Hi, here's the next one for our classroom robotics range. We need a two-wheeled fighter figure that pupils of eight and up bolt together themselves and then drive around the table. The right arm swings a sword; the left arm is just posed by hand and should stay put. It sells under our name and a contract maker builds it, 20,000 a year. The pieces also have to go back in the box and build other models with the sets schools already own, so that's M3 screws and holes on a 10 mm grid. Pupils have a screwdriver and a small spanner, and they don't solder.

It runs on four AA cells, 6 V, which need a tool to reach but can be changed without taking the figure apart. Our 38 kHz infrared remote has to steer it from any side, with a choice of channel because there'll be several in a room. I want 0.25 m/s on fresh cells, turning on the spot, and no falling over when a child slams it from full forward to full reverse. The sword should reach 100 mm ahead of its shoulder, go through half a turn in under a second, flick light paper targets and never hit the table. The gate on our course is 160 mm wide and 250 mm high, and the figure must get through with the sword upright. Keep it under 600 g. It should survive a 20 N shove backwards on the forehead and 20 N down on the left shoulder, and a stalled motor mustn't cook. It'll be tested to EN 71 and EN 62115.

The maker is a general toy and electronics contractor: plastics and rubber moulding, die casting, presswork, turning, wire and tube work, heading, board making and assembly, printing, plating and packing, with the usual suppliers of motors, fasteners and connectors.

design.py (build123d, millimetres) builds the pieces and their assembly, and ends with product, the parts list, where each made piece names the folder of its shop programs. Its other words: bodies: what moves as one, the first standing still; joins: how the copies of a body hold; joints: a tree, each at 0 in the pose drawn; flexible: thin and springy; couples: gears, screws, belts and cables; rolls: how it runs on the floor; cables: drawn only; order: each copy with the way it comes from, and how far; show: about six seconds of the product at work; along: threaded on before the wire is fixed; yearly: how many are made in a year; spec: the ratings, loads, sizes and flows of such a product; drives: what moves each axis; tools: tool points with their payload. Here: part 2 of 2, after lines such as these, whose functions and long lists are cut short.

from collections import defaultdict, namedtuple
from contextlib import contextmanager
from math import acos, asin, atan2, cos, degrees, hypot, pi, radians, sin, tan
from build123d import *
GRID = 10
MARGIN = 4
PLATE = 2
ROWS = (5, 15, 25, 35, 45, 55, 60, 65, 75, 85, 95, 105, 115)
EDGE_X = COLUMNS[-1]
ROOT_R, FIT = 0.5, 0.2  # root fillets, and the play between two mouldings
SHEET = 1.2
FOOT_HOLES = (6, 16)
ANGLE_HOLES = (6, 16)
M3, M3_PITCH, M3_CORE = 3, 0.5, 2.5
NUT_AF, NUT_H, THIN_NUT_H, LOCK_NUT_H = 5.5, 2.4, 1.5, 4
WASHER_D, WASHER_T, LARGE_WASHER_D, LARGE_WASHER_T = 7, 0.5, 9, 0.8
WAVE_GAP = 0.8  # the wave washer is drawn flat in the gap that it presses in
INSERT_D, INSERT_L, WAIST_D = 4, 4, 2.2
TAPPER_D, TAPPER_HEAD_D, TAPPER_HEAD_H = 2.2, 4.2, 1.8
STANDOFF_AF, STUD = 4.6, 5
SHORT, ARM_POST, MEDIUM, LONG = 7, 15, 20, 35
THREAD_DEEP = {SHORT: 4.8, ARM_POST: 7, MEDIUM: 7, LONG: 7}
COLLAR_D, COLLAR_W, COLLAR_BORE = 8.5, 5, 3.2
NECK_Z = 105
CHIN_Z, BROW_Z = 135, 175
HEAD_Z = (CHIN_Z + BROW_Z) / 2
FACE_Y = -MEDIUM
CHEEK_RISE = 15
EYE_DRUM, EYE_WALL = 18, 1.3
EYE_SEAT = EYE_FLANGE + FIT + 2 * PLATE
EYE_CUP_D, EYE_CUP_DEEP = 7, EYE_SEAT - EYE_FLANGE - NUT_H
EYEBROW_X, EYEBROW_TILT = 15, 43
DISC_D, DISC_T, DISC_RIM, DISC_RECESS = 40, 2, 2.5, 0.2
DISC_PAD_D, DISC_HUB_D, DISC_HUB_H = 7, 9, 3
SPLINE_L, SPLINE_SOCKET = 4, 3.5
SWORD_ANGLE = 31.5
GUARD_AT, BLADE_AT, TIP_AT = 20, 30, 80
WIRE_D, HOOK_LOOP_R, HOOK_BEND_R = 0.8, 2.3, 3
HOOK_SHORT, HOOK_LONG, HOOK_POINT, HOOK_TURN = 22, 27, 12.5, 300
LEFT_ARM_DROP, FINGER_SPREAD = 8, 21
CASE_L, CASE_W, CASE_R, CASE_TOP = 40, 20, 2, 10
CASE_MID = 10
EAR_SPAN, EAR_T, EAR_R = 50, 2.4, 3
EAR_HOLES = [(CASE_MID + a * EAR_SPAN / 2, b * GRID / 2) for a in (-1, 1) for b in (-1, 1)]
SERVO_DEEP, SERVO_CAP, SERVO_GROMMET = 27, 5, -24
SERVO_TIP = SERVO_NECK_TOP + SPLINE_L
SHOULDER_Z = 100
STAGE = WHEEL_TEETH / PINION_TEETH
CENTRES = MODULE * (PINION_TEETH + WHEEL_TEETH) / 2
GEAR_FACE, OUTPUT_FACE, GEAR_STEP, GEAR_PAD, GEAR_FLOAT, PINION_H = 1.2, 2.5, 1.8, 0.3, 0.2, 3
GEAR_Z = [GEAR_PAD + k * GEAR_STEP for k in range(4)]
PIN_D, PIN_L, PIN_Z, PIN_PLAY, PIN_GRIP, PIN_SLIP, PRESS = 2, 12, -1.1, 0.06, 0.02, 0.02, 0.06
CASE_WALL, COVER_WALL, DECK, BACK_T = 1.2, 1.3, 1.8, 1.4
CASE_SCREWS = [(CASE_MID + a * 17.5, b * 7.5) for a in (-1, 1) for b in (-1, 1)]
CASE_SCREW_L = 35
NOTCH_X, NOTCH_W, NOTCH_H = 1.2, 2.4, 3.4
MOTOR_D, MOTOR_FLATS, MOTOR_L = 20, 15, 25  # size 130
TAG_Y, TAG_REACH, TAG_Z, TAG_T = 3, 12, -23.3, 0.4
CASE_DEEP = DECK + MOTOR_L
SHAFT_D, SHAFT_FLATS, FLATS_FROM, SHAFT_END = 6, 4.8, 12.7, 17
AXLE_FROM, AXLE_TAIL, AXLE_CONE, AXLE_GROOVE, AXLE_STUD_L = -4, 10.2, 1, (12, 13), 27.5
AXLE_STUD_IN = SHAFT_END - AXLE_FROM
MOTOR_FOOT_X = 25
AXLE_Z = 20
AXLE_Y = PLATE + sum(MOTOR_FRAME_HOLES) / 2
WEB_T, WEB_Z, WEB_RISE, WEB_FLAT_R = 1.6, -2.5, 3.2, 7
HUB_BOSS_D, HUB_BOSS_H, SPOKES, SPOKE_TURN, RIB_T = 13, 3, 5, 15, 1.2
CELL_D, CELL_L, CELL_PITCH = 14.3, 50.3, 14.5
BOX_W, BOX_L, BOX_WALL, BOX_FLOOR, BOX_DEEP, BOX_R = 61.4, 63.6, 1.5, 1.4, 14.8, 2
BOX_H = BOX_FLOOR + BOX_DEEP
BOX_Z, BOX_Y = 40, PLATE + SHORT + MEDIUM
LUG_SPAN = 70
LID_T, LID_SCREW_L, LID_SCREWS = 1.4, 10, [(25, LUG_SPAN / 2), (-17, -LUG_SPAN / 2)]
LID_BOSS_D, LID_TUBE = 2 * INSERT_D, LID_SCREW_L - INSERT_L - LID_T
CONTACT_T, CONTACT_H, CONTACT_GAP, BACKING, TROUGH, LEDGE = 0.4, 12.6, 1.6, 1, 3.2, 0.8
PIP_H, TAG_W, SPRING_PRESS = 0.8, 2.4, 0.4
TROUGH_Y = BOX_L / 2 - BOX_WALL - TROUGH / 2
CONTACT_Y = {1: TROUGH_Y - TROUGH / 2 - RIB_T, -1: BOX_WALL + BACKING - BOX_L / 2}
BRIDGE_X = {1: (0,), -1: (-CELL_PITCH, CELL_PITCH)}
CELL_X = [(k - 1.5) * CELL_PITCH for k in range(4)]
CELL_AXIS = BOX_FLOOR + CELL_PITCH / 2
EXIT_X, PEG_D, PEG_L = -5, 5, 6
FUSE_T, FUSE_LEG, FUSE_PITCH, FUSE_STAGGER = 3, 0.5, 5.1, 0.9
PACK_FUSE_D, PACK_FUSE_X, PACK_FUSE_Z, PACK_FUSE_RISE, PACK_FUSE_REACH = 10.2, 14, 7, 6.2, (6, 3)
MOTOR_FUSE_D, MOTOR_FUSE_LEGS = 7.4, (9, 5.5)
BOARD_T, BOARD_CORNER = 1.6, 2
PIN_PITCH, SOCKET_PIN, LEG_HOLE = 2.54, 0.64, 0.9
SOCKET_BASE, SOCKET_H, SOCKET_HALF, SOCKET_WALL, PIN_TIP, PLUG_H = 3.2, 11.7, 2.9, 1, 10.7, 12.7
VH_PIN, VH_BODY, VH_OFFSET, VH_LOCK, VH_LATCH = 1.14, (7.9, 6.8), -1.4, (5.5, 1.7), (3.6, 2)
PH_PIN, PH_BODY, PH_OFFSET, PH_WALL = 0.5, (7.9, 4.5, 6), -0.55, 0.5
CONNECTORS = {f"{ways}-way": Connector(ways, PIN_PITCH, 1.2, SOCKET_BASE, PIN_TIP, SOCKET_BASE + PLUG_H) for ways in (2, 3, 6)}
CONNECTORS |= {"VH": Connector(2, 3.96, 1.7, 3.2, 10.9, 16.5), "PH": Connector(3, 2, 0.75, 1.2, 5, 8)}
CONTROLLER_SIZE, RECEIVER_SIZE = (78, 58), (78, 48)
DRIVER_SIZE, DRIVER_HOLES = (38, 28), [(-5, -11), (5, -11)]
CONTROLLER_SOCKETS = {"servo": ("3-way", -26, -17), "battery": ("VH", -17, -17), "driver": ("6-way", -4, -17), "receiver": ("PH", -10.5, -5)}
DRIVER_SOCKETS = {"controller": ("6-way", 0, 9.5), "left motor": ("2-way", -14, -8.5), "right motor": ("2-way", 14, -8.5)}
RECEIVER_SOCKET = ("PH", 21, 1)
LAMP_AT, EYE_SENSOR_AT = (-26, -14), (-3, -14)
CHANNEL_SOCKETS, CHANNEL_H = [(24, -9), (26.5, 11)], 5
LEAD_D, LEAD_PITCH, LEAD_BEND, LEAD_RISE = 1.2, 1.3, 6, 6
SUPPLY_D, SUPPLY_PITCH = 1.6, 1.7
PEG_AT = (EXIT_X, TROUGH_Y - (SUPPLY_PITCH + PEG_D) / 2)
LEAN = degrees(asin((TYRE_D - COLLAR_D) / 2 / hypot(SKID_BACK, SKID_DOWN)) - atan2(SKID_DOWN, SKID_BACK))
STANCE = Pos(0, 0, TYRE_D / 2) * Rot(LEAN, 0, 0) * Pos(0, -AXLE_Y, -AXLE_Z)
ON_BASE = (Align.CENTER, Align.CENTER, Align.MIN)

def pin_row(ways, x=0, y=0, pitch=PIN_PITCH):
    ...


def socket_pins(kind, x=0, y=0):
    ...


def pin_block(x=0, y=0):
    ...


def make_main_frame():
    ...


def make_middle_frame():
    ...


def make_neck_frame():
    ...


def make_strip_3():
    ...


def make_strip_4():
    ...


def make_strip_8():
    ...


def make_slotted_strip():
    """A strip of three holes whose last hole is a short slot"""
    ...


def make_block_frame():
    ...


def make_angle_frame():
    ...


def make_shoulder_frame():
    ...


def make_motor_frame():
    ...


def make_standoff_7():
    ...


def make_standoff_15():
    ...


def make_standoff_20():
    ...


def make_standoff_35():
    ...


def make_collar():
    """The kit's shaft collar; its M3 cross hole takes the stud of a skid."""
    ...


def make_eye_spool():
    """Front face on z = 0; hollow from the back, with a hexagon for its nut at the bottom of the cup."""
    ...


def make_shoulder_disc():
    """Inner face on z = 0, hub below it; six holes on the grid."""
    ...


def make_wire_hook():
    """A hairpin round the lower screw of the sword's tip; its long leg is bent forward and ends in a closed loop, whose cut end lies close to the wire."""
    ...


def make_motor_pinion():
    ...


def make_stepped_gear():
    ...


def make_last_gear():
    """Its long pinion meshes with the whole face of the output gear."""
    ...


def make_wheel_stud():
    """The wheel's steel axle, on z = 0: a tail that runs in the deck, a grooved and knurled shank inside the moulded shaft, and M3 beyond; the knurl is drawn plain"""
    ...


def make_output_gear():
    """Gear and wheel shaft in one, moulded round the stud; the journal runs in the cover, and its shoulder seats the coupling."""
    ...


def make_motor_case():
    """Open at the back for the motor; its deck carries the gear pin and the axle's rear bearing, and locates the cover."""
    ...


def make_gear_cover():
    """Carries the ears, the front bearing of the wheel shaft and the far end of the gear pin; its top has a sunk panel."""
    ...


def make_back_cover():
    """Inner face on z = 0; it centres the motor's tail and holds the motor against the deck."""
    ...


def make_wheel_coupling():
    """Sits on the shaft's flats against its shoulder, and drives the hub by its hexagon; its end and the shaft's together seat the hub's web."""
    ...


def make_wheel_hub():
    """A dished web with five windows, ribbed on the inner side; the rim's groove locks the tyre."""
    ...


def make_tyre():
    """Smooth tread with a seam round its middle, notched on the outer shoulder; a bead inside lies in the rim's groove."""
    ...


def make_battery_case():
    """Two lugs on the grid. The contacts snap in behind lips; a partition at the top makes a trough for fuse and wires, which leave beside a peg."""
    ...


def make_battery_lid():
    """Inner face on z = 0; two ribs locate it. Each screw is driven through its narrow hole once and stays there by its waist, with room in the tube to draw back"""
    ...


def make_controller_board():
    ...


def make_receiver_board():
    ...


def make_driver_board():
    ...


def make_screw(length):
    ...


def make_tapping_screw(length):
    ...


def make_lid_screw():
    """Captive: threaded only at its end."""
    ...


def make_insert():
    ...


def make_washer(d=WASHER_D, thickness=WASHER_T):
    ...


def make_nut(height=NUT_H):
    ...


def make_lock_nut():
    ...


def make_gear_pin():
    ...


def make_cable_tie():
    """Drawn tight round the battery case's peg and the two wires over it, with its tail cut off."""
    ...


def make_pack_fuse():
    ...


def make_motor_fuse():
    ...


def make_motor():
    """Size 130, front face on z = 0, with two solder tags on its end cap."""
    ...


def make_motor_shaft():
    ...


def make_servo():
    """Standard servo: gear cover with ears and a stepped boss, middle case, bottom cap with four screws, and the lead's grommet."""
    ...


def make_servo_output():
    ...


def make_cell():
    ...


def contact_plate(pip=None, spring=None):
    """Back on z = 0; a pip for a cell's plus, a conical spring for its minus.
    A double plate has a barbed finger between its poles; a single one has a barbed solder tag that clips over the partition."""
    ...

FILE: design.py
def make_socket(ways):
    """Friction-lock header, with its wall on -y."""
    with BuildPart() as socket:
        Box(ways * PIN_PITCH, 2 * SOCKET_HALF, SOCKET_BASE, align=ON_BASE)
        with Locations((0, SOCKET_WALL / 2 - SOCKET_HALF)):
            Box((ways - 1) * PIN_PITCH, SOCKET_WALL, SOCKET_H, align=ON_BASE)
        with Locations(*[(x, 0, -3) for x, _ in pin_row(ways)]):
            Cylinder(SOCKET_PIN / 2, PIN_TIP + 3, align=ON_BASE)
    return socket.part


def make_plug(ways):
    """Its two ribs straddle the socket's wall, so it goes on one way only."""
    with BuildPart() as plug:
        with BuildSketch():
            Rectangle(ways * PIN_PITCH + 0.4, 2 * SOCKET_HALF)
            with Locations((0, -SOCKET_HALF)):
                Rectangle((ways - 1) * PIN_PITCH + 0.2, 2 * SOCKET_WALL, mode=Mode.SUBTRACT)
        extrude(amount=PLUG_H)
        with Locations(*pin_row(ways)):
            Cylinder(SOCKET_PIN / 2 - 0.02, SOCKET_H - SOCKET_BASE, align=ON_BASE, mode=Mode.SUBTRACT)
        with Locations(*[(x, 0, PLUG_H) for x, _ in pin_row(ways)]):
            Hole(LEAD_D / 2 + 0.1, PLUG_H + SOCKET_BASE - PIN_TIP)
    return plug.part


def make_vh_socket():
    """Locking header, with its wall on +y."""
    vh = CONNECTORS["VH"]
    with BuildPart() as socket:
        with Locations((0, VH_OFFSET)):
            Box(*VH_BODY, vh.seat, align=ON_BASE)
        with Locations((0, VH_OFFSET + (VH_BODY[1] + VH_LOCK[1]) / 2)):
            Box(*VH_LOCK, vh.tip - 1.5, align=ON_BASE)
        with Locations(*[(x, 0, -3) for x, _ in socket_pins("VH")]):
            Cylinder(VH_PIN / 2, vh.tip + 3, align=ON_BASE)
    return socket.part


def make_vh_plug():
    """Its latch reaches over the header's wall."""
    vh, side = CONNECTORS["VH"], VH_OFFSET + VH_BODY[1] / 2
    high = vh.top - vh.seat
    with BuildPart() as plug:
        with Locations((0, VH_OFFSET)):
            Box(*VH_BODY, high, align=ON_BASE)
        with Locations((0, side + VH_LOCK[1], high / 4)):
            Box(*VH_LATCH, 3 * high / 4, align=(Align.CENTER, Align.MIN, Align.MIN))
        with Locations((0, side, vh.tip - vh.seat)):
            Box(VH_LATCH[0], VH_LOCK[1], VH_LATCH[1], align=(Align.CENTER, Align.MIN, Align.MIN))
        with Locations(*socket_pins("VH")):
            Cylinder(VH_PIN / 2 - 0.02, high, align=ON_BASE, mode=Mode.SUBTRACT)
        with Locations(*[(x, 0, high) for x, _ in socket_pins("VH")]):
            Hole(SUPPLY_D / 2 + 0.1, vh.top - vh.tip)
    return plug.part


def make_ph_socket():
    """Shrouded header; its pins stand off the middle, so the plug goes in one way only."""
    ph, (long, wide, high) = CONNECTORS["PH"], PH_BODY
    with BuildPart() as socket:
        with Locations((0, PH_OFFSET)):
            Box(long, wide, high, align=ON_BASE)
        with Locations((0, PH_OFFSET, ph.seat)):
            Box(long - 2 * PH_WALL, wide - 2 * PH_WALL, high, align=ON_BASE, mode=Mode.SUBTRACT)
        with Locations(*[(x, 0, -3) for x, _ in socket_pins("PH")]):
            Cylinder(PH_PIN / 2, ph.tip + 3, align=ON_BASE)
    return socket.part


def make_ph_plug():
    ph, (long, wide, _) = CONNECTORS["PH"], PH_BODY
    high = ph.top - ph.seat
    with BuildPart() as plug:
        with Locations((0, PH_OFFSET)):
            Box(long - 2 * PH_WALL - 0.1, wide - 2 * PH_WALL - 0.1, high, align=ON_BASE)
        with Locations((0, PH_OFFSET, high - 1)):
            Box(long, wide, 1, align=ON_BASE)
        with Locations(*socket_pins("PH")):
            Cylinder(PH_PIN / 2 - 0.02, high, align=ON_BASE, mode=Mode.SUBTRACT)
        with Locations(*[(x, 0, high) for x, _ in socket_pins("PH")]):
            Hole(LEAD_D / 2 + 0.1, ph.top - ph.tip)
    return plug.part


def make_lamp():
    with BuildPart() as lamp:
        Cylinder(1.5, 5.2, align=ON_BASE)
        fillet(lamp.edges().group_by(Axis.Z)[-1], 1.4)
        Cylinder(1.9, 1, align=ON_BASE)
        with Locations(*[(x, 0, -4) for x, _ in pin_row(2)]):
            Cylinder(0.25, 4, align=ON_BASE)
    return lamp.part


def make_infrared_receiver():
    """Laid on its back with the lens upward and its three legs bent down into the board."""
    with BuildPart() as sensor:
        with Locations((0, 8.5, 0)):
            Box(6, 7, 3.2, align=ON_BASE)
        chamfer(sensor.edges().group_by(Axis.Z)[-1], 0.4)
        with Locations((0, 9, 3.2)):
            Sphere(2.4)
        for x, _ in pin_row(3):
            with Locations((x, 0, -3)):
                Box(0.5, 0.5, 5.5, align=ON_BASE)
            with Locations((x, 2.75, 2)):
                Box(0.5, 5.5, 0.5, align=ON_BASE)
    return sensor.part


def make_channel_socket():
    with BuildPart() as socket:
        Box(3 * PIN_PITCH, 2 * PIN_PITCH + 1, CHANNEL_H, align=ON_BASE)
        with Locations(*[(x, y, -3) for x, y in pin_block()]):
            Cylinder(SOCKET_PIN / 2, 3, align=ON_BASE)
        with Locations(*[(x, y, CHANNEL_H) for x, y in pin_block()]):
            Box(1, 1, CHANNEL_H, mode=Mode.SUBTRACT)
    return socket.part


# ---------------------------------------------------------------- where each copy goes, in the order of building

LEFT, RIGHT, BACK, FRONT, UP, DOWN = (Vector(v) for v in ((1, 0, 0), (-1, 0, 0), (0, 1, 0), (0, -1, 0), (0, 0, 1), (0, 0, -1)))
OVER = Rot(180, 0, 0)
PLACES, BODIES, ORDER, JOINS, JOINTS, COUPLES, DRIVES = defaultdict(list), defaultdict(list, torso=[]), [], [], [], [], []


def seat(origin, normal, along):
    return Location(Plane(origin, x_dir=along, z_dir=normal))


def spot(place, *point):
    """A point of that place, on the floor's axes."""
    return [round(v, 3) for v in (STANCE * place * Pos(*point)).position] if point else spot(place, 0, 0, 0)


def way(direction):
    """A direction of the figure, on the floor's axes."""
    return [round(v, 5) for v in Vector(direction).rotate(Axis.X, LEAN)]


def axis_of(place):
    return place.z_axis.direction


def copy(piece, place, body="torso"):
    PLACES[piece].append(STANCE * place)
    BODIES[body].append(f"{piece}-{len(PLACES[piece])}")
    return BODIES[body][-1]


def put(piece, place, body="torso", come=None, travel=60, then=None):
    """One copy, brought in from `come`, or else down its own z; `then` is a way round where room is short."""
    name, come = copy(piece, place, body), come or axis_of(place)
    ORDER.append({"put": [name], "path": [way(come * travel), way(then)]} if then else {"put": [name], "from": way(come), "travel": travel})
    return name


def bolt(head, grip, body="torso", turn=0, then=None):
    """A screw whose head bears at `head`, and its nut behind the grip."""
    put("Screw M3x6" if grip + NUT_H <= 6 else "Screw M3x8", head, body)
    put("Nut M3", head * Pos(0, 0, -grip) * OVER * Rot(0, 0, turn), body, travel=3.5 if then else 60, then=then)


@contextmanager
def built_aside(name, come, travel=80):
    first = len(ORDER)
    yield
    ORDER[first:] = [{"group": name, "steps": ORDER[first:]}, {"put": ["@" + name], "from": way(come), "travel": travel}]


def front(x, z, y=0):
    return seat((x, y, z), FRONT, LEFT)


def back(x, z, y=PLATE):
    return seat((x, y, z), BACK, RIGHT)


def hinge(name, place, moves, **more):
    JOINTS.append({"name": name, "type": "hinge", "on": "torso", "moves": moves, "at": spot(place), "axis": way(LEFT), **more})


def ears_of(case):
    """For each ear: the heel of its motor frame, and the way that points away from the case."""
    middle = (case * Pos(CASE_MID, 0, 0)).position
    heels = [(case * Pos(CASE_MID + end * EAR_SPAN / 2, 0, 0)).position for end in (-1, 1)]
    return [(heel, (heel - middle).normalized()) for heel in heels]


def bolt_on_motor_frames(case, holes):
    for heel, away in ears_of(case):
        put("Motor frame", seat((heel.X, PLATE, heel.Z), BACK, axis_of(case)), come=away)
    for x, y in holes:
        bolt(case * Pos(x, y, -SHEET) * OVER, SHEET + EAR_T, turn=90)


def bolt_to_main_frame(case):
    for heel, away in ears_of(case):
        for hole in FOOT_HOLES:
            bolt(front(heel.X - axis_of(case).X * hole, heel.Z), PLATE + SHEET, then=away * 7 + BACK)


# The fuse lies against the motor's can, which warms it, with its long leg on one of the tags
MOTOR_FUSE = seat((2 * CENTRES - (MOTOR_D + FUSE_T) / 2, 0, TAG_Z + TAG_T / 2 - DECK + MOTOR_FUSE_LEGS[0]), (1, 0, 0), (0, -1, 0))


def gearmotor(name, side):
    """Builds one gearmotor with its frames, and gives its place."""
    case = seat((side * (MOTOR_FOOT_X + FOOT_HOLES[0]), AXLE_Y, AXLE_Z), LEFT * side, UP)
    axes, wheel, rotor = [case * Pos(k * CENTRES, 0, 0) for k in range(3)], f"{name} wheel", f"{name} rotor"
    with built_aside(f"{name} gearmotor", BACK):
        shell = put("Motor case", case)
        JOINS.append([put("Gear pin", axes[1] * Pos(0, 0, PIN_Z)), shell, "press"])
        with built_aside(f"{name} motor", -axis_of(case)):
            can, shaft = copy("Motor", axes[2] * Pos(0, 0, -DECK)), copy("Motor shaft", axes[2] * Pos(0, 0, -DECK), rotor)
            ORDER.append({"put": [can, shaft]})
            pinion = put("Motor pinion", axes[2] * Pos(0, 0, GEAR_PAD), rotor)
            JOINS.append([pinion, shaft, "press"])  # the shaft's knurl is drawn plain
            JOINS.append([put("Motor fuse", case * MOTOR_FUSE, come=DOWN), can, "solder"])
        train = [(rotor, pinion, axes[2])]
        for k, (piece, axis, turn) in enumerate((("Stepped gear", axes[1], 0), ("Stepped gear", axes[0], 180), ("Last gear", axes[1], 0))):
            body = f"{name} gear {k + 1}"
            train.append((body, put(piece, axis * Pos(0, 0, GEAR_Z[k]) * Rot(0, 0, turn), body), axis))
        with built_aside(f"{name} shaft", axis_of(case)):
            stud = put("Wheel stud", case * Pos(0, 0, AXLE_FROM), wheel)
            output = put("Output gear", case * Pos(0, 0, GEAR_Z[3]), wheel, come=-axis_of(case))
            JOINS.append([output, stud, "overmould"])
        train.append((wheel, output, case * Pos(0, 0, CASE_TOP)))
        put("Gear cover", case)
        put("Back cover", case * Pos(0, 0, -CASE_DEEP), come=-axis_of(case))
        for x, y in CASE_SCREWS:
            put("Case screw", case * Pos(x, y, -CASE_DEEP - BACK_T) * OVER)
        bolt_on_motor_frames(case, EAR_HOLES)
    bolt_to_main_frame(case)
    for (body, gear, axis), level in zip(train, (0, *GEAR_Z[:3], 0)):
        hinge(body, axis * Pos(0, 0, level), body)
    for (fast, small, _), (slow, large, _) in reversed(list(zip(train, train[1:]))):
        COUPLES.append({"follows": fast, "drive": slow, "ratio": -STAGE, "between": [small, large]})
    # Behind its fuse and bridge the motor gives 11,700 rpm, and 1.6 mN m at stall, through 94 to 1 at two thirds efficiency
    DRIVES.append({"joint": wheel, "by": [can, shaft], "rated": 0.03, "peak": 0.1, "speed": 745, "brake": False})
    return case


def solder_socket(board, place, kind):
    socket = put(f"Socket {kind}", place)
    JOINS.append([socket, board, "solder"])
    return socket, place, kind


def plug_in(socket, place, kind):
    JOINS.append([put(f"Plug {kind}", place * Pos(0, 0, CONNECTORS[kind].seat)), socket, "press"])  # held by sprung terminals and a ramp or latch


# Main frame, skids and the posts of the battery case
put("Main frame", front(0, 0, PLATE))
for x in (-EDGE_X, EDGE_X):
    put("Screw M3x6", back(x, ROWS[0]))
    put("Standoff 35", front(x, ROWS[0]) * Rot(0, 0, 30))
    put("Collar", seat((x, -LONG - COLLAR_D / 2, ROWS[0]), LEFT, BACK), come=FRONT)
BOX_POSTS = [(a * GRID / 2, BOX_Z + b * LUG_SPAN / 2) for b in (-1, 1) for a in (-1, 1)]
for x, z in BOX_POSTS:
    put("Screw M3x6", front(x, z))
    put("Standoff 7", back(x, z))
    put("Standoff 20", back(x, z, PLATE + SHORT))

# Wheel drives and servo
SERVO = seat((-EDGE_X - FOOT_HOLES[0], AXLE_Y, SHOULDER_Z), RIGHT, DOWN)
with built_aside("servo", BACK):
    ORDER.append({"put": [copy("Servo", SERVO), copy("Servo output", SERVO * Rot(0, 0, 180 - SWORD_ANGLE), "sword arm")]})
    bolt_on_motor_frames(SERVO, EAR_HOLES[::2])
bolt_to_main_frame(SERVO)
GEARMOTORS = {side: gearmotor(name, side) for name, side in (("left", 1), ("right", -1))}

# Left shoulder
SHOULDER_HEEL = seat((EDGE_X + FOOT_HOLES[0], -SHEET, NECK_Z), BACK, LEFT)
LEFT_SHOULDER = seat((EDGE_X + FOOT_HOLES[0], ANGLE_HOLES[-1] - SHEET, NECK_Z), LEFT, FRONT)
put("Shoulder frame", SHOULDER_HEEL, come=FRONT)
for hole in FOOT_HOLES:
    bolt(back(EDGE_X + FOOT_HOLES[0] - hole, NECK_Z), PLATE + SHEET, turn=15)
put("Standoff 15", LEFT_SHOULDER * Pos(0, 0, ARM_POST) * OVER * Rot(0, 0, 30), come=LEFT)
put("Nut M3", LEFT_SHOULDER * Pos(0, 0, -SHEET) * OVER, travel=4.5, then=UP * 40)

# Battery case: the cells lie in series, and the fuse is soldered to the plus tag inside the trough
BATTERY = back(0, BOX_Z, BOX_Y)
PACK_FUSE = BATTERY * seat((PACK_FUSE_X, CONTACT_Y[1] + RIB_T + CONTACT_T + FUSE_LEG / 2 + FUSE_STAGGER, PACK_FUSE_Z), (0, -1, 0), (1, 0, 0))


def contact_place(end, x):
    return BATTERY * seat((x, CONTACT_Y[end], BOX_FLOOR + LEDGE + CONTACT_H / 2), (0, -end, 0), (end, 0, 0))


with built_aside("battery case", BACK):
    box = put("Battery case", BATTERY)
    for x, y in LID_SCREWS:
        JOINS.append([put("Insert M3", BATTERY * Pos(x, y, BOX_H - LID_TUBE)), box, "press"])
    with built_aside("fused contact", BACK):
        contacts = [put("Plus contact", contact_place(1, CELL_X[-1]))]
        JOINS.append([put("Pack fuse", PACK_FUSE, come=UP), contacts[0], "solder"])
    contacts.append(put("Minus contact", contact_place(1, CELL_X[0]), come=BACK))
    for piece, end in (("Bridge contact", -1), ("Left-hand bridge contact", 1)):
        contacts += [put(piece, contact_place(end, x), come=BACK) for x in BRIDGE_X[end]]
    JOINS += [[contact, box, "snap"] for contact in contacts]
    tie = copy("Cable tie", BATTERY * Pos(*PEG_AT, -PEG_L / 2))  # takes the pull of the battery lead off tag and fuse
    ORDER.append({"put": [tie], "in_place": "tied"})
    JOINS.append([tie, box, "tie"])
for x, z in BOX_POSTS:
    put("Standoff 35" if z < BOX_Z else "Standoff 7", back(x, z, BOX_Y + PLATE))
for k, x in enumerate(CELL_X):
    plus = -(-1) ** k
    put("Cell", BATTERY * seat((x, CONTACT_Y[plus] - plus * (CONTACT_T + PIP_H + CELL_L), CELL_AXIS), (0, plus, 0), (0, 0, 1)), come=BACK)
put("Battery lid", BATTERY * Pos(0, 0, BOX_H))
for x, y in LID_SCREWS:
    put("Lid screw", BATTERY * Pos(x, y, BOX_H + LID_T))

# Tail skid on the two lower posts. It stands 3 clear of the floor, and meets it when a sharp start has rocked the figure back by 3 degrees
TAIL_Y = BOX_Y + PLATE + LONG
put("Block frame", back(0, ROWS[0] + GRID / 2, TAIL_Y) * Rot(0, 0, 90))
for x, z in BOX_POSTS[:2]:
    put("Nut M3", back(x, z, TAIL_Y + PLATE))

# Motor driver, on the two upper posts
DRIVER = back(0, BOX_POSTS[-1][1] - DRIVER_HOLES[0][1], BOX_Y + PLATE + SHORT)
with built_aside("driver", BACK):
    board = put("Driver board", DRIVER)
    DRIVER_PORTS = {name: solder_socket(board, DRIVER * Pos(x, y, BOARD_T), kind) for name, (kind, x, y) in DRIVER_SOCKETS.items()}
for x, y in DRIVER_HOLES:
    put("Nut M3", DRIVER * Pos(x, y, BOARD_T))

# Head: each eye lies in the corner of chin and cheek, and the nut in its cup holds it on a standoff.
# A slotted strip carries that standoff from the nearest of the head's posts
EYE_OFFSET = MARGIN + FIT + EYE_DRUM / 2
EYE_X, EYE_Z, EYE_STRIP_Y = EDGE_X - EYE_OFFSET, HEAD_Z - CHEEK_RISE + EYE_OFFSET, FACE_Y + 2 * PLATE + MEDIUM
EYEBROW_Z = BROW_Z - GRID / 2
CONTROLLER = back(0, HEAD_Z, FACE_Y + 2 * PLATE + SHORT + LONG)
CROWN_Y, CROWN_Z = CONTROLLER.position.Y + BOARD_T + SHEET, BROW_Z + GRID / 2 + ANGLE_HOLES[0]
RECEIVER = seat((0, CROWN_Y - FOOT_HOLES[-1] - GRID, CROWN_Z), UP, LEFT)


with built_aside("head", UP):
    put("Middle frame", front(0, CHIN_Z, FACE_Y + PLATE))
    for side in (-1, 1):
        put("Block frame", front(side * (EDGE_X + GRID / 2), HEAD_Z, FACE_Y + 2 * PLATE) * Rot(0, 0, 90), come=BACK)
    for side, turn in ((-1, 45), (1, 10)):
        x, z = side * EDGE_X, HEAD_Z - CHEEK_RISE
        put("Screw M3x8", front(x, z, FACE_Y))
        put("Standoff 20", back(x, z, FACE_Y + 2 * PLATE))
        put("Slotted strip", seat((x, EYE_STRIP_Y, z), BACK, UP + RIGHT * side))
        put("Standoff 20", back(x, z, EYE_STRIP_Y + PLATE))
        eye = back(side * EYE_X, EYE_Z, FACE_Y + 2 * PLATE - EYE_SEAT) * Rot(0, 0, turn)
        with built_aside("left eye" if side > 0 else "right eye", UP):
            put("Eye spool", eye)
            put("Nut M3", eye * Pos(0, 0, EYE_CUP_DEEP + NUT_H) * OVER)
            put("Standoff 20", front(side * EYE_X, EYE_Z, EYE_STRIP_Y), come=BACK)
        put("Screw M3x6", back(side * EYE_X, EYE_Z, EYE_STRIP_Y + PLATE))
    with built_aside("brow", UP):
        put("Middle frame", front(0, BROW_Z, FACE_Y + PLATE))
        for side in (-1, 1):
            post = front(side * EYEBROW_X, EYEBROW_Z, FACE_Y)
            put("Screw M3x6", post * Pos(0, 0, -PLATE) * OVER)
            put("Standoff 7", post)
            put("Strip 3", post * Pos(0, 0, SHORT) * Rot(0, 0, 90 - side * (90 - EYEBROW_TILT)))
            put("Nut M3", post * Pos(0, 0, SHORT + PLATE))
    for x in (-EDGE_X, EDGE_X):
        put("Screw M3x8", front(x, HEAD_Z + CHEEK_RISE, FACE_Y))
        put("Standoff 7", back(x, HEAD_Z + CHEEK_RISE, FACE_Y + 2 * PLATE))
        put("Standoff 35", back(x, HEAD_Z + CHEEK_RISE, FACE_Y + 2 * PLATE + SHORT))
    for x in (-GRID / 2, GRID / 2):
        put("Screw M3x6", front(x, CHIN_Z, FACE_Y))
        put("Standoff 20", back(x, CHIN_Z, FACE_Y + PLATE))
    put("Neck frame", back(0, NECK_Z))
    for x in (-GRID / 2, GRID / 2):
        put("Nut M3", back(x, CHIN_Z, 2 * PLATE))
    with built_aside("controller", BACK):
        board = put("Controller board", CONTROLLER)
        CONTROLLER_PORTS = {name: solder_socket(board, CONTROLLER * Pos(x, y, BOARD_T), kind) for name, (kind, x, y) in CONTROLLER_SOCKETS.items()}
        for x in (-EDGE_X, EDGE_X):
            put("Angle frame", seat((x, CROWN_Y, CROWN_Z), DOWN, BACK), come=BACK)
            bolt(front(x, BROW_Z + GRID / 2, CONTROLLER.position.Y), BOARD_T + SHEET)
    for x in (-EDGE_X, EDGE_X):
        put("Nut M3", back(x, HEAD_Z + CHEEK_RISE, CROWN_Y))
        put("Nut M3", back(x, HEAD_Z - CHEEK_RISE, CROWN_Y - SHEET))
    with built_aside("receiver", UP):
        board = put("Receiver board", RECEIVER)
        on_top = RECEIVER * Pos(0, 0, BOARD_T)
        for piece, (x, y) in [("Lamp", LAMP_AT), ("Infrared receiver", EYE_SENSOR_AT)] + [("Channel socket", at) for at in CHANNEL_SOCKETS]:
            JOINS.append([put(piece, on_top * Pos(x, y, 0)), board, "solder"])
        RECEIVER_PORT = solder_socket(board, RECEIVER * Pos(*RECEIVER_SOCKET[1:], 0) * Rot(0, 180, 0), RECEIVER_SOCKET[0])
        plug_in(*RECEIVER_PORT)
    for side in (-1, 1):
        bolt(on_top * Pos(side * EDGE_X, GRID, 0), BOARD_T + SHEET, then=LEFT * side * 30)
for x in (-GRID / 2, GRID / 2):
    bolt(back(x, NECK_Z, 2 * PLATE), 2 * PLATE, turn=30)

# Sword arm: x runs along the blade, y backward and z outward from the disc's inner face
SWORD = SERVO * Pos(0, 0, SERVO_TIP - SPLINE_SOCKET + DISC_HUB_H) * Rot(0, 0, 180 - SWORD_ANGLE)
HILT = SWORD * Pos(GRID, 0, DISC_T)
with built_aside("sword", RIGHT):
    put("Shoulder disc", SWORD, "sword arm")
    put("Middle frame", HILT * Pos(EDGE_X, 0, 0), "sword arm")
    for y in (-GRID / 2, GRID / 2):
        bolt(HILT * Pos(0, y, PLATE), PLATE + DISC_T, "sword arm")
    put("Strip 4", HILT * Pos(GUARD_AT, -1.5 * GRID, PLATE) * Rot(0, 0, 90), "sword arm")
    put("Strip 8", HILT * Pos(BLADE_AT, 0, PLATE), "sword arm")
    for x, y in ((GUARD_AT, -GRID / 2), (GUARD_AT, GRID / 2), (BLADE_AT, 0), (2 * EDGE_X, 0)):
        bolt(HILT * Pos(x, y, 2 * PLATE), 2 * PLATE, "sword arm")
    HOOK = HILT * Pos(TIP_AT, 0, PLATE - WIRE_D / 2) * OVER
    put("Wire hook", HOOK, "sword arm")
    put("Strip 3", HILT * Pos(TIP_AT, 0, -WIRE_D), "sword arm", come=LEFT)
    for x in (TIP_AT, TIP_AT + 2 * GRID):
        bolt(HILT * Pos(x, 0, 2 * PLATE), 2 * PLATE + WIRE_D, "sword arm")
put("Screw M3x6", SWORD * Pos(0, 0, DISC_T), "sword arm")
# The arm goes on as drawn with the servo centred; half a spline tooth past the end of its stroke the hook is still 9 above the floor
hinge("right shoulder", SERVO * Pos(0, 0, CASE_TOP), "sword arm", range=[-90, 90])
DRIVES.append({"joint": "right shoulder", "by": ["Servo-1", "Servo output-1"], "rated": 0.1, "peak": 0.3, "speed": 300, "brake": False})

# Left arm: it turns on its middle screw, which a thin nut locks against the post; a wave washer presses the hub and keeps the pose
PIVOT = LEFT_SHOULDER * Pos(0, 0, ARM_POST + THIN_NUT_H)
ARM = PIVOT * Pos(0, 0, WAVE_GAP + LARGE_WASHER_T + DISC_HUB_H) * Rot(0, 0, LEFT_ARM_DROP)
FOREARM = ARM * Pos(0, 0, DISC_T + PLATE)
with built_aside("left arm", LEFT):
    put("Shoulder disc", ARM, "left arm")
    put("Block frame", ARM * Pos(1.5 * GRID, GRID / 2, DISC_T), "left arm")
    bolt(FOREARM * Pos(0, GRID, 0), PLATE + DISC_T, "left arm")
    for y, spread in ((0, FINGER_SPREAD), (GRID, -FINGER_SPREAD)):
        put("Strip 3", FOREARM * Pos(3 * GRID, y, 0) * Rot(0, 0, -spread), "left arm")
        bolt(FOREARM * Pos(3 * GRID, y, PLATE), 2 * PLATE, "left arm")
    put("Screw M3x16", FOREARM)
    washer = put("Large washer", PIVOT * Pos(0, 0, WAVE_GAP), come=RIGHT)
    put("Wave washer", PIVOT, come=RIGHT)
    put("Thin nut M3", PIVOT * OVER * Rot(0, 0, 30))
hinge("left shoulder", ARM, "left arm", holds_by=["Shoulder disc-2", washer])

# Wheels
for name, side in (("left", 1), ("right", -1)):
    case, body = GEARMOTORS[side], f"{name} wheel"
    wheel = case * Pos(0, 0, SHAFT_END - WEB_Z) * Rot(0, 0, SPOKE_TURN)
    put("Wheel coupling", case * Pos(0, 0, FLATS_FROM), body)
    with built_aside(body, axis_of(case)):
        hub = put("Wheel hub", wheel, body)
        JOINS.append([put("Tyre", wheel, body), hub, "press"])  # stretched on until its bead drops into the groove
    put("Washer M3", case * Pos(0, 0, SHAFT_END + WEB_T), body)
    put("Lock nut M3", case * Pos(0, 0, SHAFT_END + WEB_T + WASHER_T), body)

for port in (*DRIVER_PORTS.values(), *CONTROLLER_PORTS.values()):
    plug_in(*port)

# ---------------------------------------------------------------- leads


def wire(colour, corners, d=LEAD_D):
    """One wire along straight runs, with an arc at each corner."""
    runs = [b - a for a, b in zip(corners, corners[1:])]
    turns = [0, *(tan(radians(a.get_angle(b)) / 2) for a, b in zip(runs, runs[1:])), 0]
    fits = [0.95 * run.length / max(a + b, 0.01) for run, a, b in zip(runs, turns, turns[1:])]
    points = [(corners[0], runs[0])]
    for k, corner in enumerate(corners[1:-1]):
        reach = turns[k + 1] * min(LEAD_BEND, fits[k], fits[k + 1])
        points += [(corner - runs[k].normalized() * reach, runs[k]), (corner + runs[k + 1].normalized() * reach, runs[k + 1])]
    points.append((corners[-1], runs[-1]))
    return {"d": d, "finish": f"{colour} plastic", "through": [["torso", spot(Pos(point)), way(run.normalized())] for point, run in points]}


def abreast(count, *corners):
    """The corners of wires that lie side by side; each corner is a middle point and the step from wire to wire."""
    return [[Vector(middle) + Vector(step) * (k - (count - 1) / 2) for middle, step in corners] for k in range(count)]


def out_of(port, rise=LEAD_RISE):
    """The two corners by which a lead leaves the pins in its plug."""
    place, connector = port[1], CONNECTORS[port[2]]
    return [((place * Pos(0, 0, z)).position, place.x_axis.direction * connector.pitch) for z in (connector.tip, connector.top + rise - 0.5)]


def lead(colours, *corners):
    return [wire(colour, points) for colour, points in zip(colours, abreast(len(colours), *corners))]


# A knot inside the case, too large for the notch, takes the pull off the motor's tags; it is left out
def motor_lead(name, side):
    """Over the driver board, down behind the main frame, and in at the notch to the fuse's free leg and the motor's free tag"""
    case, across = GEARMOTORS[side], RIGHT * LEAD_PITCH
    leg = (case * MOTOR_FUSE * Pos(-FUSE_PITCH / 2, MOTOR_FUSE_LEGS[1], -FUSE_STAGGER)).position
    tag, notch = ((case * Pos(x, TAG_Y, TAG_Z - DECK)).position for x in (2 * CENTRES - TAG_REACH, NOTCH_X))
    plug, bend = out_of(DRIVER_PORTS[f"{name} motor"])
    over, lane, behind, low = DRIVER.position.Z + DRIVER_SIZE[1] / 2 + 3, side * 11.2, PLATE + 1.5, across * side
    return lead(("red", "black"), plug, bend, ((lane, bend[0].Y, over), across), ((lane, 14, over), across), ((lane, 14, 85), BACK * 1.5 * LEAD_PITCH), ((lane, 14, 70), low),
                ((notch.X, behind, 60), low), ((notch.X, behind, notch.Z), low), (notch, low), ((leg + tag) / 2, tag - leg))


def battery_lead():
    """From the fuse and the minus tag along the trough, out through the floor and the tie, and in a slack loop past the left shoulder up to the controller."""
    plug, bend = out_of(CONTROLLER_PORTS["battery"])
    flat, pair = BACK * SUPPLY_PITCH, LEFT * SUPPLY_PITCH
    leg = (PACK_FUSE * Pos(-FUSE_PITCH / 2 - PACK_FUSE_REACH[1], PACK_FUSE_RISE - FUSE_LEG / 2, -FUSE_STAGGER)).position
    tag = (BATTERY * Pos(CELL_X[0] + TAG_W / 2, CONTACT_Y[1] + RIB_T + SUPPLY_D / 2, leg.Y - BOX_Y)).position
    x, z = -EXIT_X, BOX_Z + TROUGH_Y
    red, black = abreast(2, ((x, leg.Y, z), pair), ((x, 18, z), pair + flat), ((21, 18, z), flat),
                         ((23, 25, 110), flat), ((32, 28, 104), flat), ((46, 28, 85), flat), ((53.5, 28, 91), flat), ((41, 30, 103), flat),
                         ((23, 32, 116), (-1.2, 0.7, -1.3)), ((bend[0].X, bend[0].Y, 123), -pair), bend, plug)
    return [wire("#b3262c", [leg, *red], SUPPLY_D), wire("black", [tag, *black], SUPPLY_D)]


def servo_lead():
    plug, bend = out_of(CONTROLLER_PORTS["servo"])
    grommet, flat, row = (SERVO * Pos(CASE_MID - CASE_L / 2 - 2, 0, SERVO_GROMMET)).position, FRONT * LEAD_PITCH, RIGHT * LEAD_PITCH
    return lead(("#4a2a1a", "#c8402a", "#e0a520"), (grommet, flat), (grommet + UP * LEAD_RISE, flat), ((-5, 24, 118), flat), ((3, 38, 105), flat), ((19, 38, 105), flat),
                ((29, 39, 99), (-1, -1.5, 0.4)), ((30, 41, 112), (-1.6, -0.6, 0)), ((bend[0].X, bend[0].Y, 125), row), bend, plug)


def driver_lead():
    """Supply, ground and four signals"""
    upper, lower = out_of(CONTROLLER_PORTS["driver"], 18), out_of(DRIVER_PORTS["controller"])
    between = ((upper[1][0] + lower[1][0]) / 2, RIGHT * LEAD_PITCH)
    return lead(("#e0a520", "#e0a520", "black", "red", "white", "white"), *upper, between, *reversed(lower))


def receiver_lead():
    """Round the driver lead, under the controller's lower edge, and up inside the head behind the eye's strip"""
    (plug, bend), (top, below), row = out_of(CONTROLLER_PORTS["receiver"], 16), out_of(RECEIVER_PORT), RIGHT * LEAD_PITCH
    under, lane, behind, flat = HEAD_Z - CONTROLLER_SIZE[1] / 2 - 4, -8, 16, FRONT * 1.6
    return lead(("black", "red", "white"), plug, (bend[0], bend[1] + flat), ((lane, bend[0].Y, 144), flat + row), ((lane, bend[0].Y, under), flat + row * 1.5),
                ((top[0].X - 3, behind, under), row * 1.5), ((top[0].X, behind, 160), row * 1.5), below, top)


if __name__ == "__main__":

    def copies(name, piece):
        return [place * piece for place in PLACES[name]]

    assembly = Compound(children=[
        *copies("Main frame", make_main_frame()),  # Main frame
        *copies("Middle frame", make_middle_frame()),  # Middle frame
        *copies("Neck frame", make_neck_frame()),  # Neck frame
        *copies("Strip 3", make_strip_3()),  # Strip 3
        *copies("Strip 4", make_strip_4()),  # Strip 4
        *copies("Strip 8", make_strip_8()),  # Strip 8
        *copies("Slotted strip", make_slotted_strip()),  # Slotted strip
        *copies("Block frame", make_block_frame()),  # Block frame
        *copies("Angle frame", make_angle_frame()),  # Angle frame
        *copies("Shoulder frame", make_shoulder_frame()),  # Shoulder frame
        *copies("Motor frame", make_motor_frame()),  # Motor frame
        *copies("Standoff 7", make_standoff_7()),  # Standoff 7
        *copies("Standoff 15", make_standoff_15()),  # Standoff 15
        *copies("Standoff 20", make_standoff_20()),  # Standoff 20
        *copies("Standoff 35", make_standoff_35()),  # Standoff 35
        *copies("Collar", make_collar()),  # Collar
        *copies("Eye spool", make_eye_spool()),  # Eye spool
        *copies("Shoulder disc", make_shoulder_disc()),  # Shoulder disc

        *copies("Wire hook", make_wire_hook()),  # Wire hook
        *copies("Motor case", make_motor_case()),  # Motor case
        *copies("Gear cover", make_gear_cover()),  # Gear cover
        *copies("Back cover", make_back_cover()),  # Back cover
        *copies("Motor pinion", make_motor_pinion()),  # Motor pinion
        *copies("Stepped gear", make_stepped_gear()),  # Stepped gear
        *copies("Last gear", make_last_gear()),  # Last gear
        *copies("Output gear", make_output_gear()),  # Output gear
        *copies("Wheel coupling", make_wheel_coupling()),  # Wheel coupling
        *copies("Wheel hub", make_wheel_hub()),  # Wheel hub
        *copies("Tyre", make_tyre()),  # Tyre
        *copies("Battery case", make_battery_case()),  # Battery case
        *copies("Battery lid", make_battery_lid()),  # Battery lid
        *copies("Controller board", make_controller_board()),  # Controller board
        *copies("Receiver board", make_receiver_board()),  # Receiver board
        *copies("Driver board", make_driver_board()),  # Driver board
        *copies("Screw M3x6", make_screw(6)),  # Screw M3x6
        *copies("Screw M3x8", make_screw(8)),  # Screw M3x8
        *copies("Screw M3x16", make_screw(16)),  # Screw M3x16
        *copies("Nut M3", make_nut()),  # Nut M3
        *copies("Thin nut M3", make_nut(THIN_NUT_H)),  # Thin nut M3
        *copies("Lock nut M3", make_lock_nut()),  # Lock nut M3
        *copies("Washer M3", make_washer()),  # Washer M3
        *copies("Wave washer", make_washer()),  # Wave washer
        *copies("Large washer", make_washer(LARGE_WASHER_D, LARGE_WASHER_T)),  # Large washer
        *copies("Insert M3", make_insert()),  # Insert M3
        *copies("Cable tie", make_cable_tie()),  # Cable tie
        *copies("Case screw", make_tapping_screw(CASE_SCREW_L)),  # Case screw
        *copies("Lid screw", make_lid_screw()),  # Lid screw
        *copies("Gear pin", make_gear_pin()),  # Gear pin
        *copies("Wheel stud", make_wheel_stud()),  # Wheel stud
        *copies("Motor", make_motor()),  # Motor
        *copies("Motor shaft", make_motor_shaft()),  # Motor shaft
        *copies("Motor fuse", make_motor_fuse()),  # Motor fuse
        *copies("Servo", make_servo()),  # Servo
        *copies("Servo output", make_servo_output()),  # Servo output
        *copies("Cell", make_cell()),  # Cell
        *copies("Pack fuse", make_pack_fuse()),  # Pack fuse
        *copies("Plus contact", contact_plate(pip=0)),  # Plus contact
        *copies("Minus contact", contact_plate(spring=0)),  # Minus contact
        *copies("Bridge contact", contact_plate(pip=CELL_PITCH / 2, spring=-CELL_PITCH / 2)),  # Bridge contact
        *copies("Left-hand bridge contact", contact_plate(pip=-CELL_PITCH / 2, spring=CELL_PITCH / 2)),  # Left-hand bridge contact
        *copies("Socket 2-way", make_socket(2)),  # Socket 2-way
        *copies("Socket 3-way", make_socket(3)),  # Socket 3-way
        *copies("Socket 6-way", make_socket(6)),  # Socket 6-way
        *copies("Socket VH", make_vh_socket()),  # Socket VH
        *copies("Socket PH", make_ph_socket()),  # Socket PH
        *copies("Plug 2-way", make_plug(2)),  # Plug 2-way
        *copies("Plug 3-way", make_plug(3)),  # Plug 3-way
        *copies("Plug 6-way", make_plug(6)),  # Plug 6-way
        *copies("Plug VH", make_vh_plug()),  # Plug VH
        *copies("Plug PH", make_ph_plug()),  # Plug PH
        *copies("Lamp", make_lamp()),  # Lamp
        *copies("Infrared receiver", make_infrared_receiver()),  # Infrared receiver
        *copies("Channel socket", make_channel_socket()),  # Channel socket
    ])


def made(material, finish, *names, **more):
    return {name: {"folder": name.lower().replace(" ", "_"), "material": material, "finish": finish, **more} for name in names}


def thread(male, start, end):
    return {"male": male, "d": M3, "pitch": M3_PITCH, "from": start, "to": end}


def standoff_threads(length):
    return [thread(False, [0, 0, 0], [0, 0, THREAD_DEEP[length]]), thread(True, [0, 0, length], [0, 0, length + STUD])]


LAMINATE, BLACK, CHARCOAL, WHITE = "#262628 plastic", "#2a2a2c plastic", "#38383a plastic", "#f2f1ea plastic"
HEADING_STEEL = "cold-heading steel C10C"
MOTOR = "brushed DC motor, size 130, 6 V, 12000 rpm, 0.5 A at stall, shaft end knurled"
CONTACTS = {"Plus contact": "plus plate with solder tag", "Minus contact": "minus spring with solder tag",
            "Bridge contact": "double, plate and spring, right hand", "Left-hand bridge contact": "double, plate and spring, left hand"}
SERVO_UNIT = "standard hobby servo, 4.8 to 6 V, 0.3 N m, 180 degrees"

product = {
    "name": "Robo Kit swordsman",
    "yearly": 20000,
    "pieces": {
        **made("FR4", LAMINATE, "Main frame", "Middle frame", "Neck frame", "Strip 3", "Strip 4", "Strip 8", "Slotted strip", "Controller board", "Receiver board", "Driver board"),
        **made("ABS", CHARCOAL, "Block frame"),
        **made("PA6", CHARCOAL, "Shoulder disc"),
        **made("PA6", BLACK, "Gear cover", "Motor case"),
        **made("ABS", BLACK, "Back cover", "Wheel coupling", "Battery case", "Battery lid"),
        **made("ABS", WHITE, "Eye spool", "Wheel hub"),
        **made("acetal (POM)", WHITE, "Motor pinion", "Stepped gear", "Last gear", "Output gear"),
        **made("structural steel S355", "zinc steel", "Angle frame", "Shoulder frame", "Motor frame"),
        **made(HEADING_STEEL, "zinc steel", "Standoff 7", threads=standoff_threads(SHORT)),
        **made(HEADING_STEEL, "zinc steel", "Standoff 15", threads=standoff_threads(ARM_POST)),
        **made(HEADING_STEEL, "zinc steel", "Standoff 20", threads=standoff_threads(MEDIUM)),
        **made(HEADING_STEEL, "zinc steel", "Standoff 35", threads=standoff_threads(LONG)),
        **made(HEADING_STEEL, "zinc steel", "Wheel stud", threads=[thread(True, [0, 0, AXLE_STUD_IN], [0, 0, AXLE_STUD_L])]),
        **made("brass C360", "nickel", "Collar", threads=[thread(False, [COLLAR_D / 2, 0, 0], [0, 0, 0])]),
        **made("stainless spring steel 301", "stainless steel", "Wire hook"),
        **made("rubber NR", "black rubber", "Tyre"),
        **{f"Screw M3x{n}": {"bought": f"ISO7045 M3x{n}", "finish": "zinc steel"} for n in (6, 8, 16)},
        "Nut M3": {"bought": "ISO4032 M3", "finish": "zinc steel"},
        "Thin nut M3": {"bought": "ISO4035 M3", "finish": "zinc steel"},
        "Lock nut M3": {"bought": "ISO10511 M3", "finish": "zinc steel"},
        "Washer M3": {"bought": "ISO7089 M3", "finish": "zinc steel"},
        "Wave washer": {"bought": "DIN137 M3", "finish": "zinc steel"},
        "Large washer": {"bought": "large washer, ISO 7093, 3.2 x 9 x 0.8", "material": "mild steel S235", "finish": "zinc steel"},
        "Insert M3": {"bought": f"INSERT M3x{INSERT_L}"},
        "Case screw": {"bought": f"TAPPING {TAPPER_D}x{CASE_SCREW_L}"},
        "Lid screw": {"bought": f"captive pan head screw, waisted, M3 x {LID_SCREW_L}", "material": HEADING_STEEL, "finish": "zinc steel", "threads": [thread(True, [0, 0, INSERT_L - LID_SCREW_L], [0, 0, -LID_SCREW_L])]},
        "Gear pin": {"bought": f"hardened dowel pin, ISO 8734, {PIN_D} x {PIN_L}", "material": "bearing steel 100Cr6", "finish": "steel"},
        "Cable tie": {"bought": "cable tie 2.5 x 100", "material": "PA6", "finish": BLACK, "flexible": True},
        "Motor": {"bought": MOTOR, "finish": "zinc steel", "grams": 16},
        "Motor shaft": {"bought": MOTOR, "finish": "steel", "grams": 0.9},
        "Servo": {"bought": SERVO_UNIT, "finish": BLACK, "grams": 40},
        "Servo output": {"bought": SERVO_UNIT, "finish": BLACK, "grams": 2, "threads": [thread(False, [0, 0, SERVO_TIP], [0, 0, SERVO_TIP - 7])]},
        "Cell": {"bought": "CELL AA", "grams": 23},
        "Pack fuse": {"bought": "resettable fuse MF-R160, 30 V, holds 1.6 A, trips at 3.2 A", "finish": "#d8b030 plastic", "grams": 0.5},
        "Motor fuse": {"bought": "resettable fuse MF-R020, 60 V, holds 0.2 A, trips at 0.4 A", "finish": "#d8b030 plastic", "grams": 0.3},
        **{name: {"bought": f"AA battery contact, snap-in, {kind}", "finish": "nickel", "material": "spring steel", "flexible": True} for name, kind in CONTACTS.items()},
        **{f"Socket {n}-way": {"bought": f"KK 254 header, {n} pins, 4 A", "finish": WHITE, "material": "PA6", "grams": 0.15 * n} for n in (2, 3, 6)},
        **{f"Plug {n}-way": {"bought": f"KK 254 crimp plug, {n} ways, 4 A", "finish": BLACK, "material": "PA6", "grams": 0.2 * n} for n in (2, 3, 6)},
        "Socket VH": {"bought": "JST VH header B2P-VH, 2 pins, 10 A", "finish": WHITE, "material": "PA6", "grams": 0.6},
        "Plug VH": {"bought": "JST VH crimp plug VHR-2N, 2 ways, 10 A", "finish": WHITE, "material": "PA6", "grams": 0.8},
        "Socket PH": {"bought": "JST PH header B3B-PH-K, 3 pins, 2 A", "finish": WHITE, "material": "PA6", "grams": 0.2},
        "Plug PH": {"bought": "JST PH crimp plug PHR-3, 3 ways, 2 A", "finish": WHITE, "material": "PA6", "grams": 0.2},
        "Lamp": {"bought": "LED 3", "finish": "#58c05a plastic"},
        "Infrared receiver": {"bought": "infrared receiver TSOP34838, 38 kHz, 2.5 to 5.5 V", "finish": "black plastic", "grams": 0.4},
        "Channel socket": {"bought": "low-profile socket strip 2 x 3, 2.54 pitch", "finish": BLACK, "grams": 0.4},
    },
    "bodies": dict(BODIES),
    "joins": JOINS,
    "joints": JOINTS,
    "couples": COUPLES,
    "drives": DRIVES,
    "tools": [{"on": "Wire hook-1", "at": spot(HOOK, HOOK_LONG + HOOK_BEND_R, HOOK_BEND_R - HOOK_LOOP_R + HOOK_POINT, 0), "payload_kg": 0}],
    "rolls": {"along": [0, -1, 0], "wheels": [["left wheel", "Tyre-1"], ["right wheel", "Tyre-2"]]},
    # Rails: CELLS, 6 V from four AA cells, 1.6 A at most, behind the resettable fuse in the battery case, by the battery lead;
    #   BAT, the same behind the controller's MOSFET against reversed cells, slide switch SW1 and its own 2 A fuse for the ports;
    #   3V3, 30 mA, from the controller's regulator. SW1 is the stop: it cuts all three drives.
    # Left and right motor, 0.17 A each at the rated torque and 0.42 A at stall, which barely trips the fuse on the motor: the two bridges
    #   of a DRV8833 on the driver board, with dead time and a limit of 0.6 A each, by the two motor leads.
    # Driver board: BAT, ground and four signals from the controller, by the driver lead.
    # Servo, 0.75 A at stall: BAT, ground and pulse from the controller's servo port, by its own lead; its potentiometer is inside it.
    # Infrared receiver and lamp: on the receiver board, which takes 3V3 and ground and gives one signal, by the receiver lead.
    # Two low signals let a wheel coast and two high ones short its motor; there are no holding brakes, encoders or fans.
    # The battery lead is 22 AWG, good for 7 A, the others 26 AWG, good for 2.2 A; no lead crosses a joint.
    "cables": [*battery_lead(), *servo_lead(), *driver_lead(), *receiver_lead(), *motor_lead("left", 1), *motor_lead("right", -1)],
    "order": ORDER,
    "show": [
        {"move": {"left shoulder": -50}, "seconds": 0.7},
        {"move": {"roll": 120, "right shoulder": -45}, "seconds": 1.4},
        {"move": {"right shoulder": 75}, "seconds": 0.7},
        {"move": {"right shoulder": -30}, "seconds": 0.7},
        {"move": {"roll": 170, "right shoulder": 85}, "seconds": 0.9},
        {"move": {"roll": 0, "right shoulder": 0}, "seconds": 1.7},
        {"move": {"left shoulder": 0}, "seconds": 0.6},
    ],
    # The mass is an estimate, summed from the kit's parts; the loads are a child's knock on the brow and on the left shoulder
    "spec": {"grams": 490, "volts": 6, "loads": [{"on": "Middle frame-2", "newtons": 20, "way": [0, 1, 0]}, {"on": "Shoulder disc-2", "newtons": 20, "way": [0, 0, -1]}]},
}
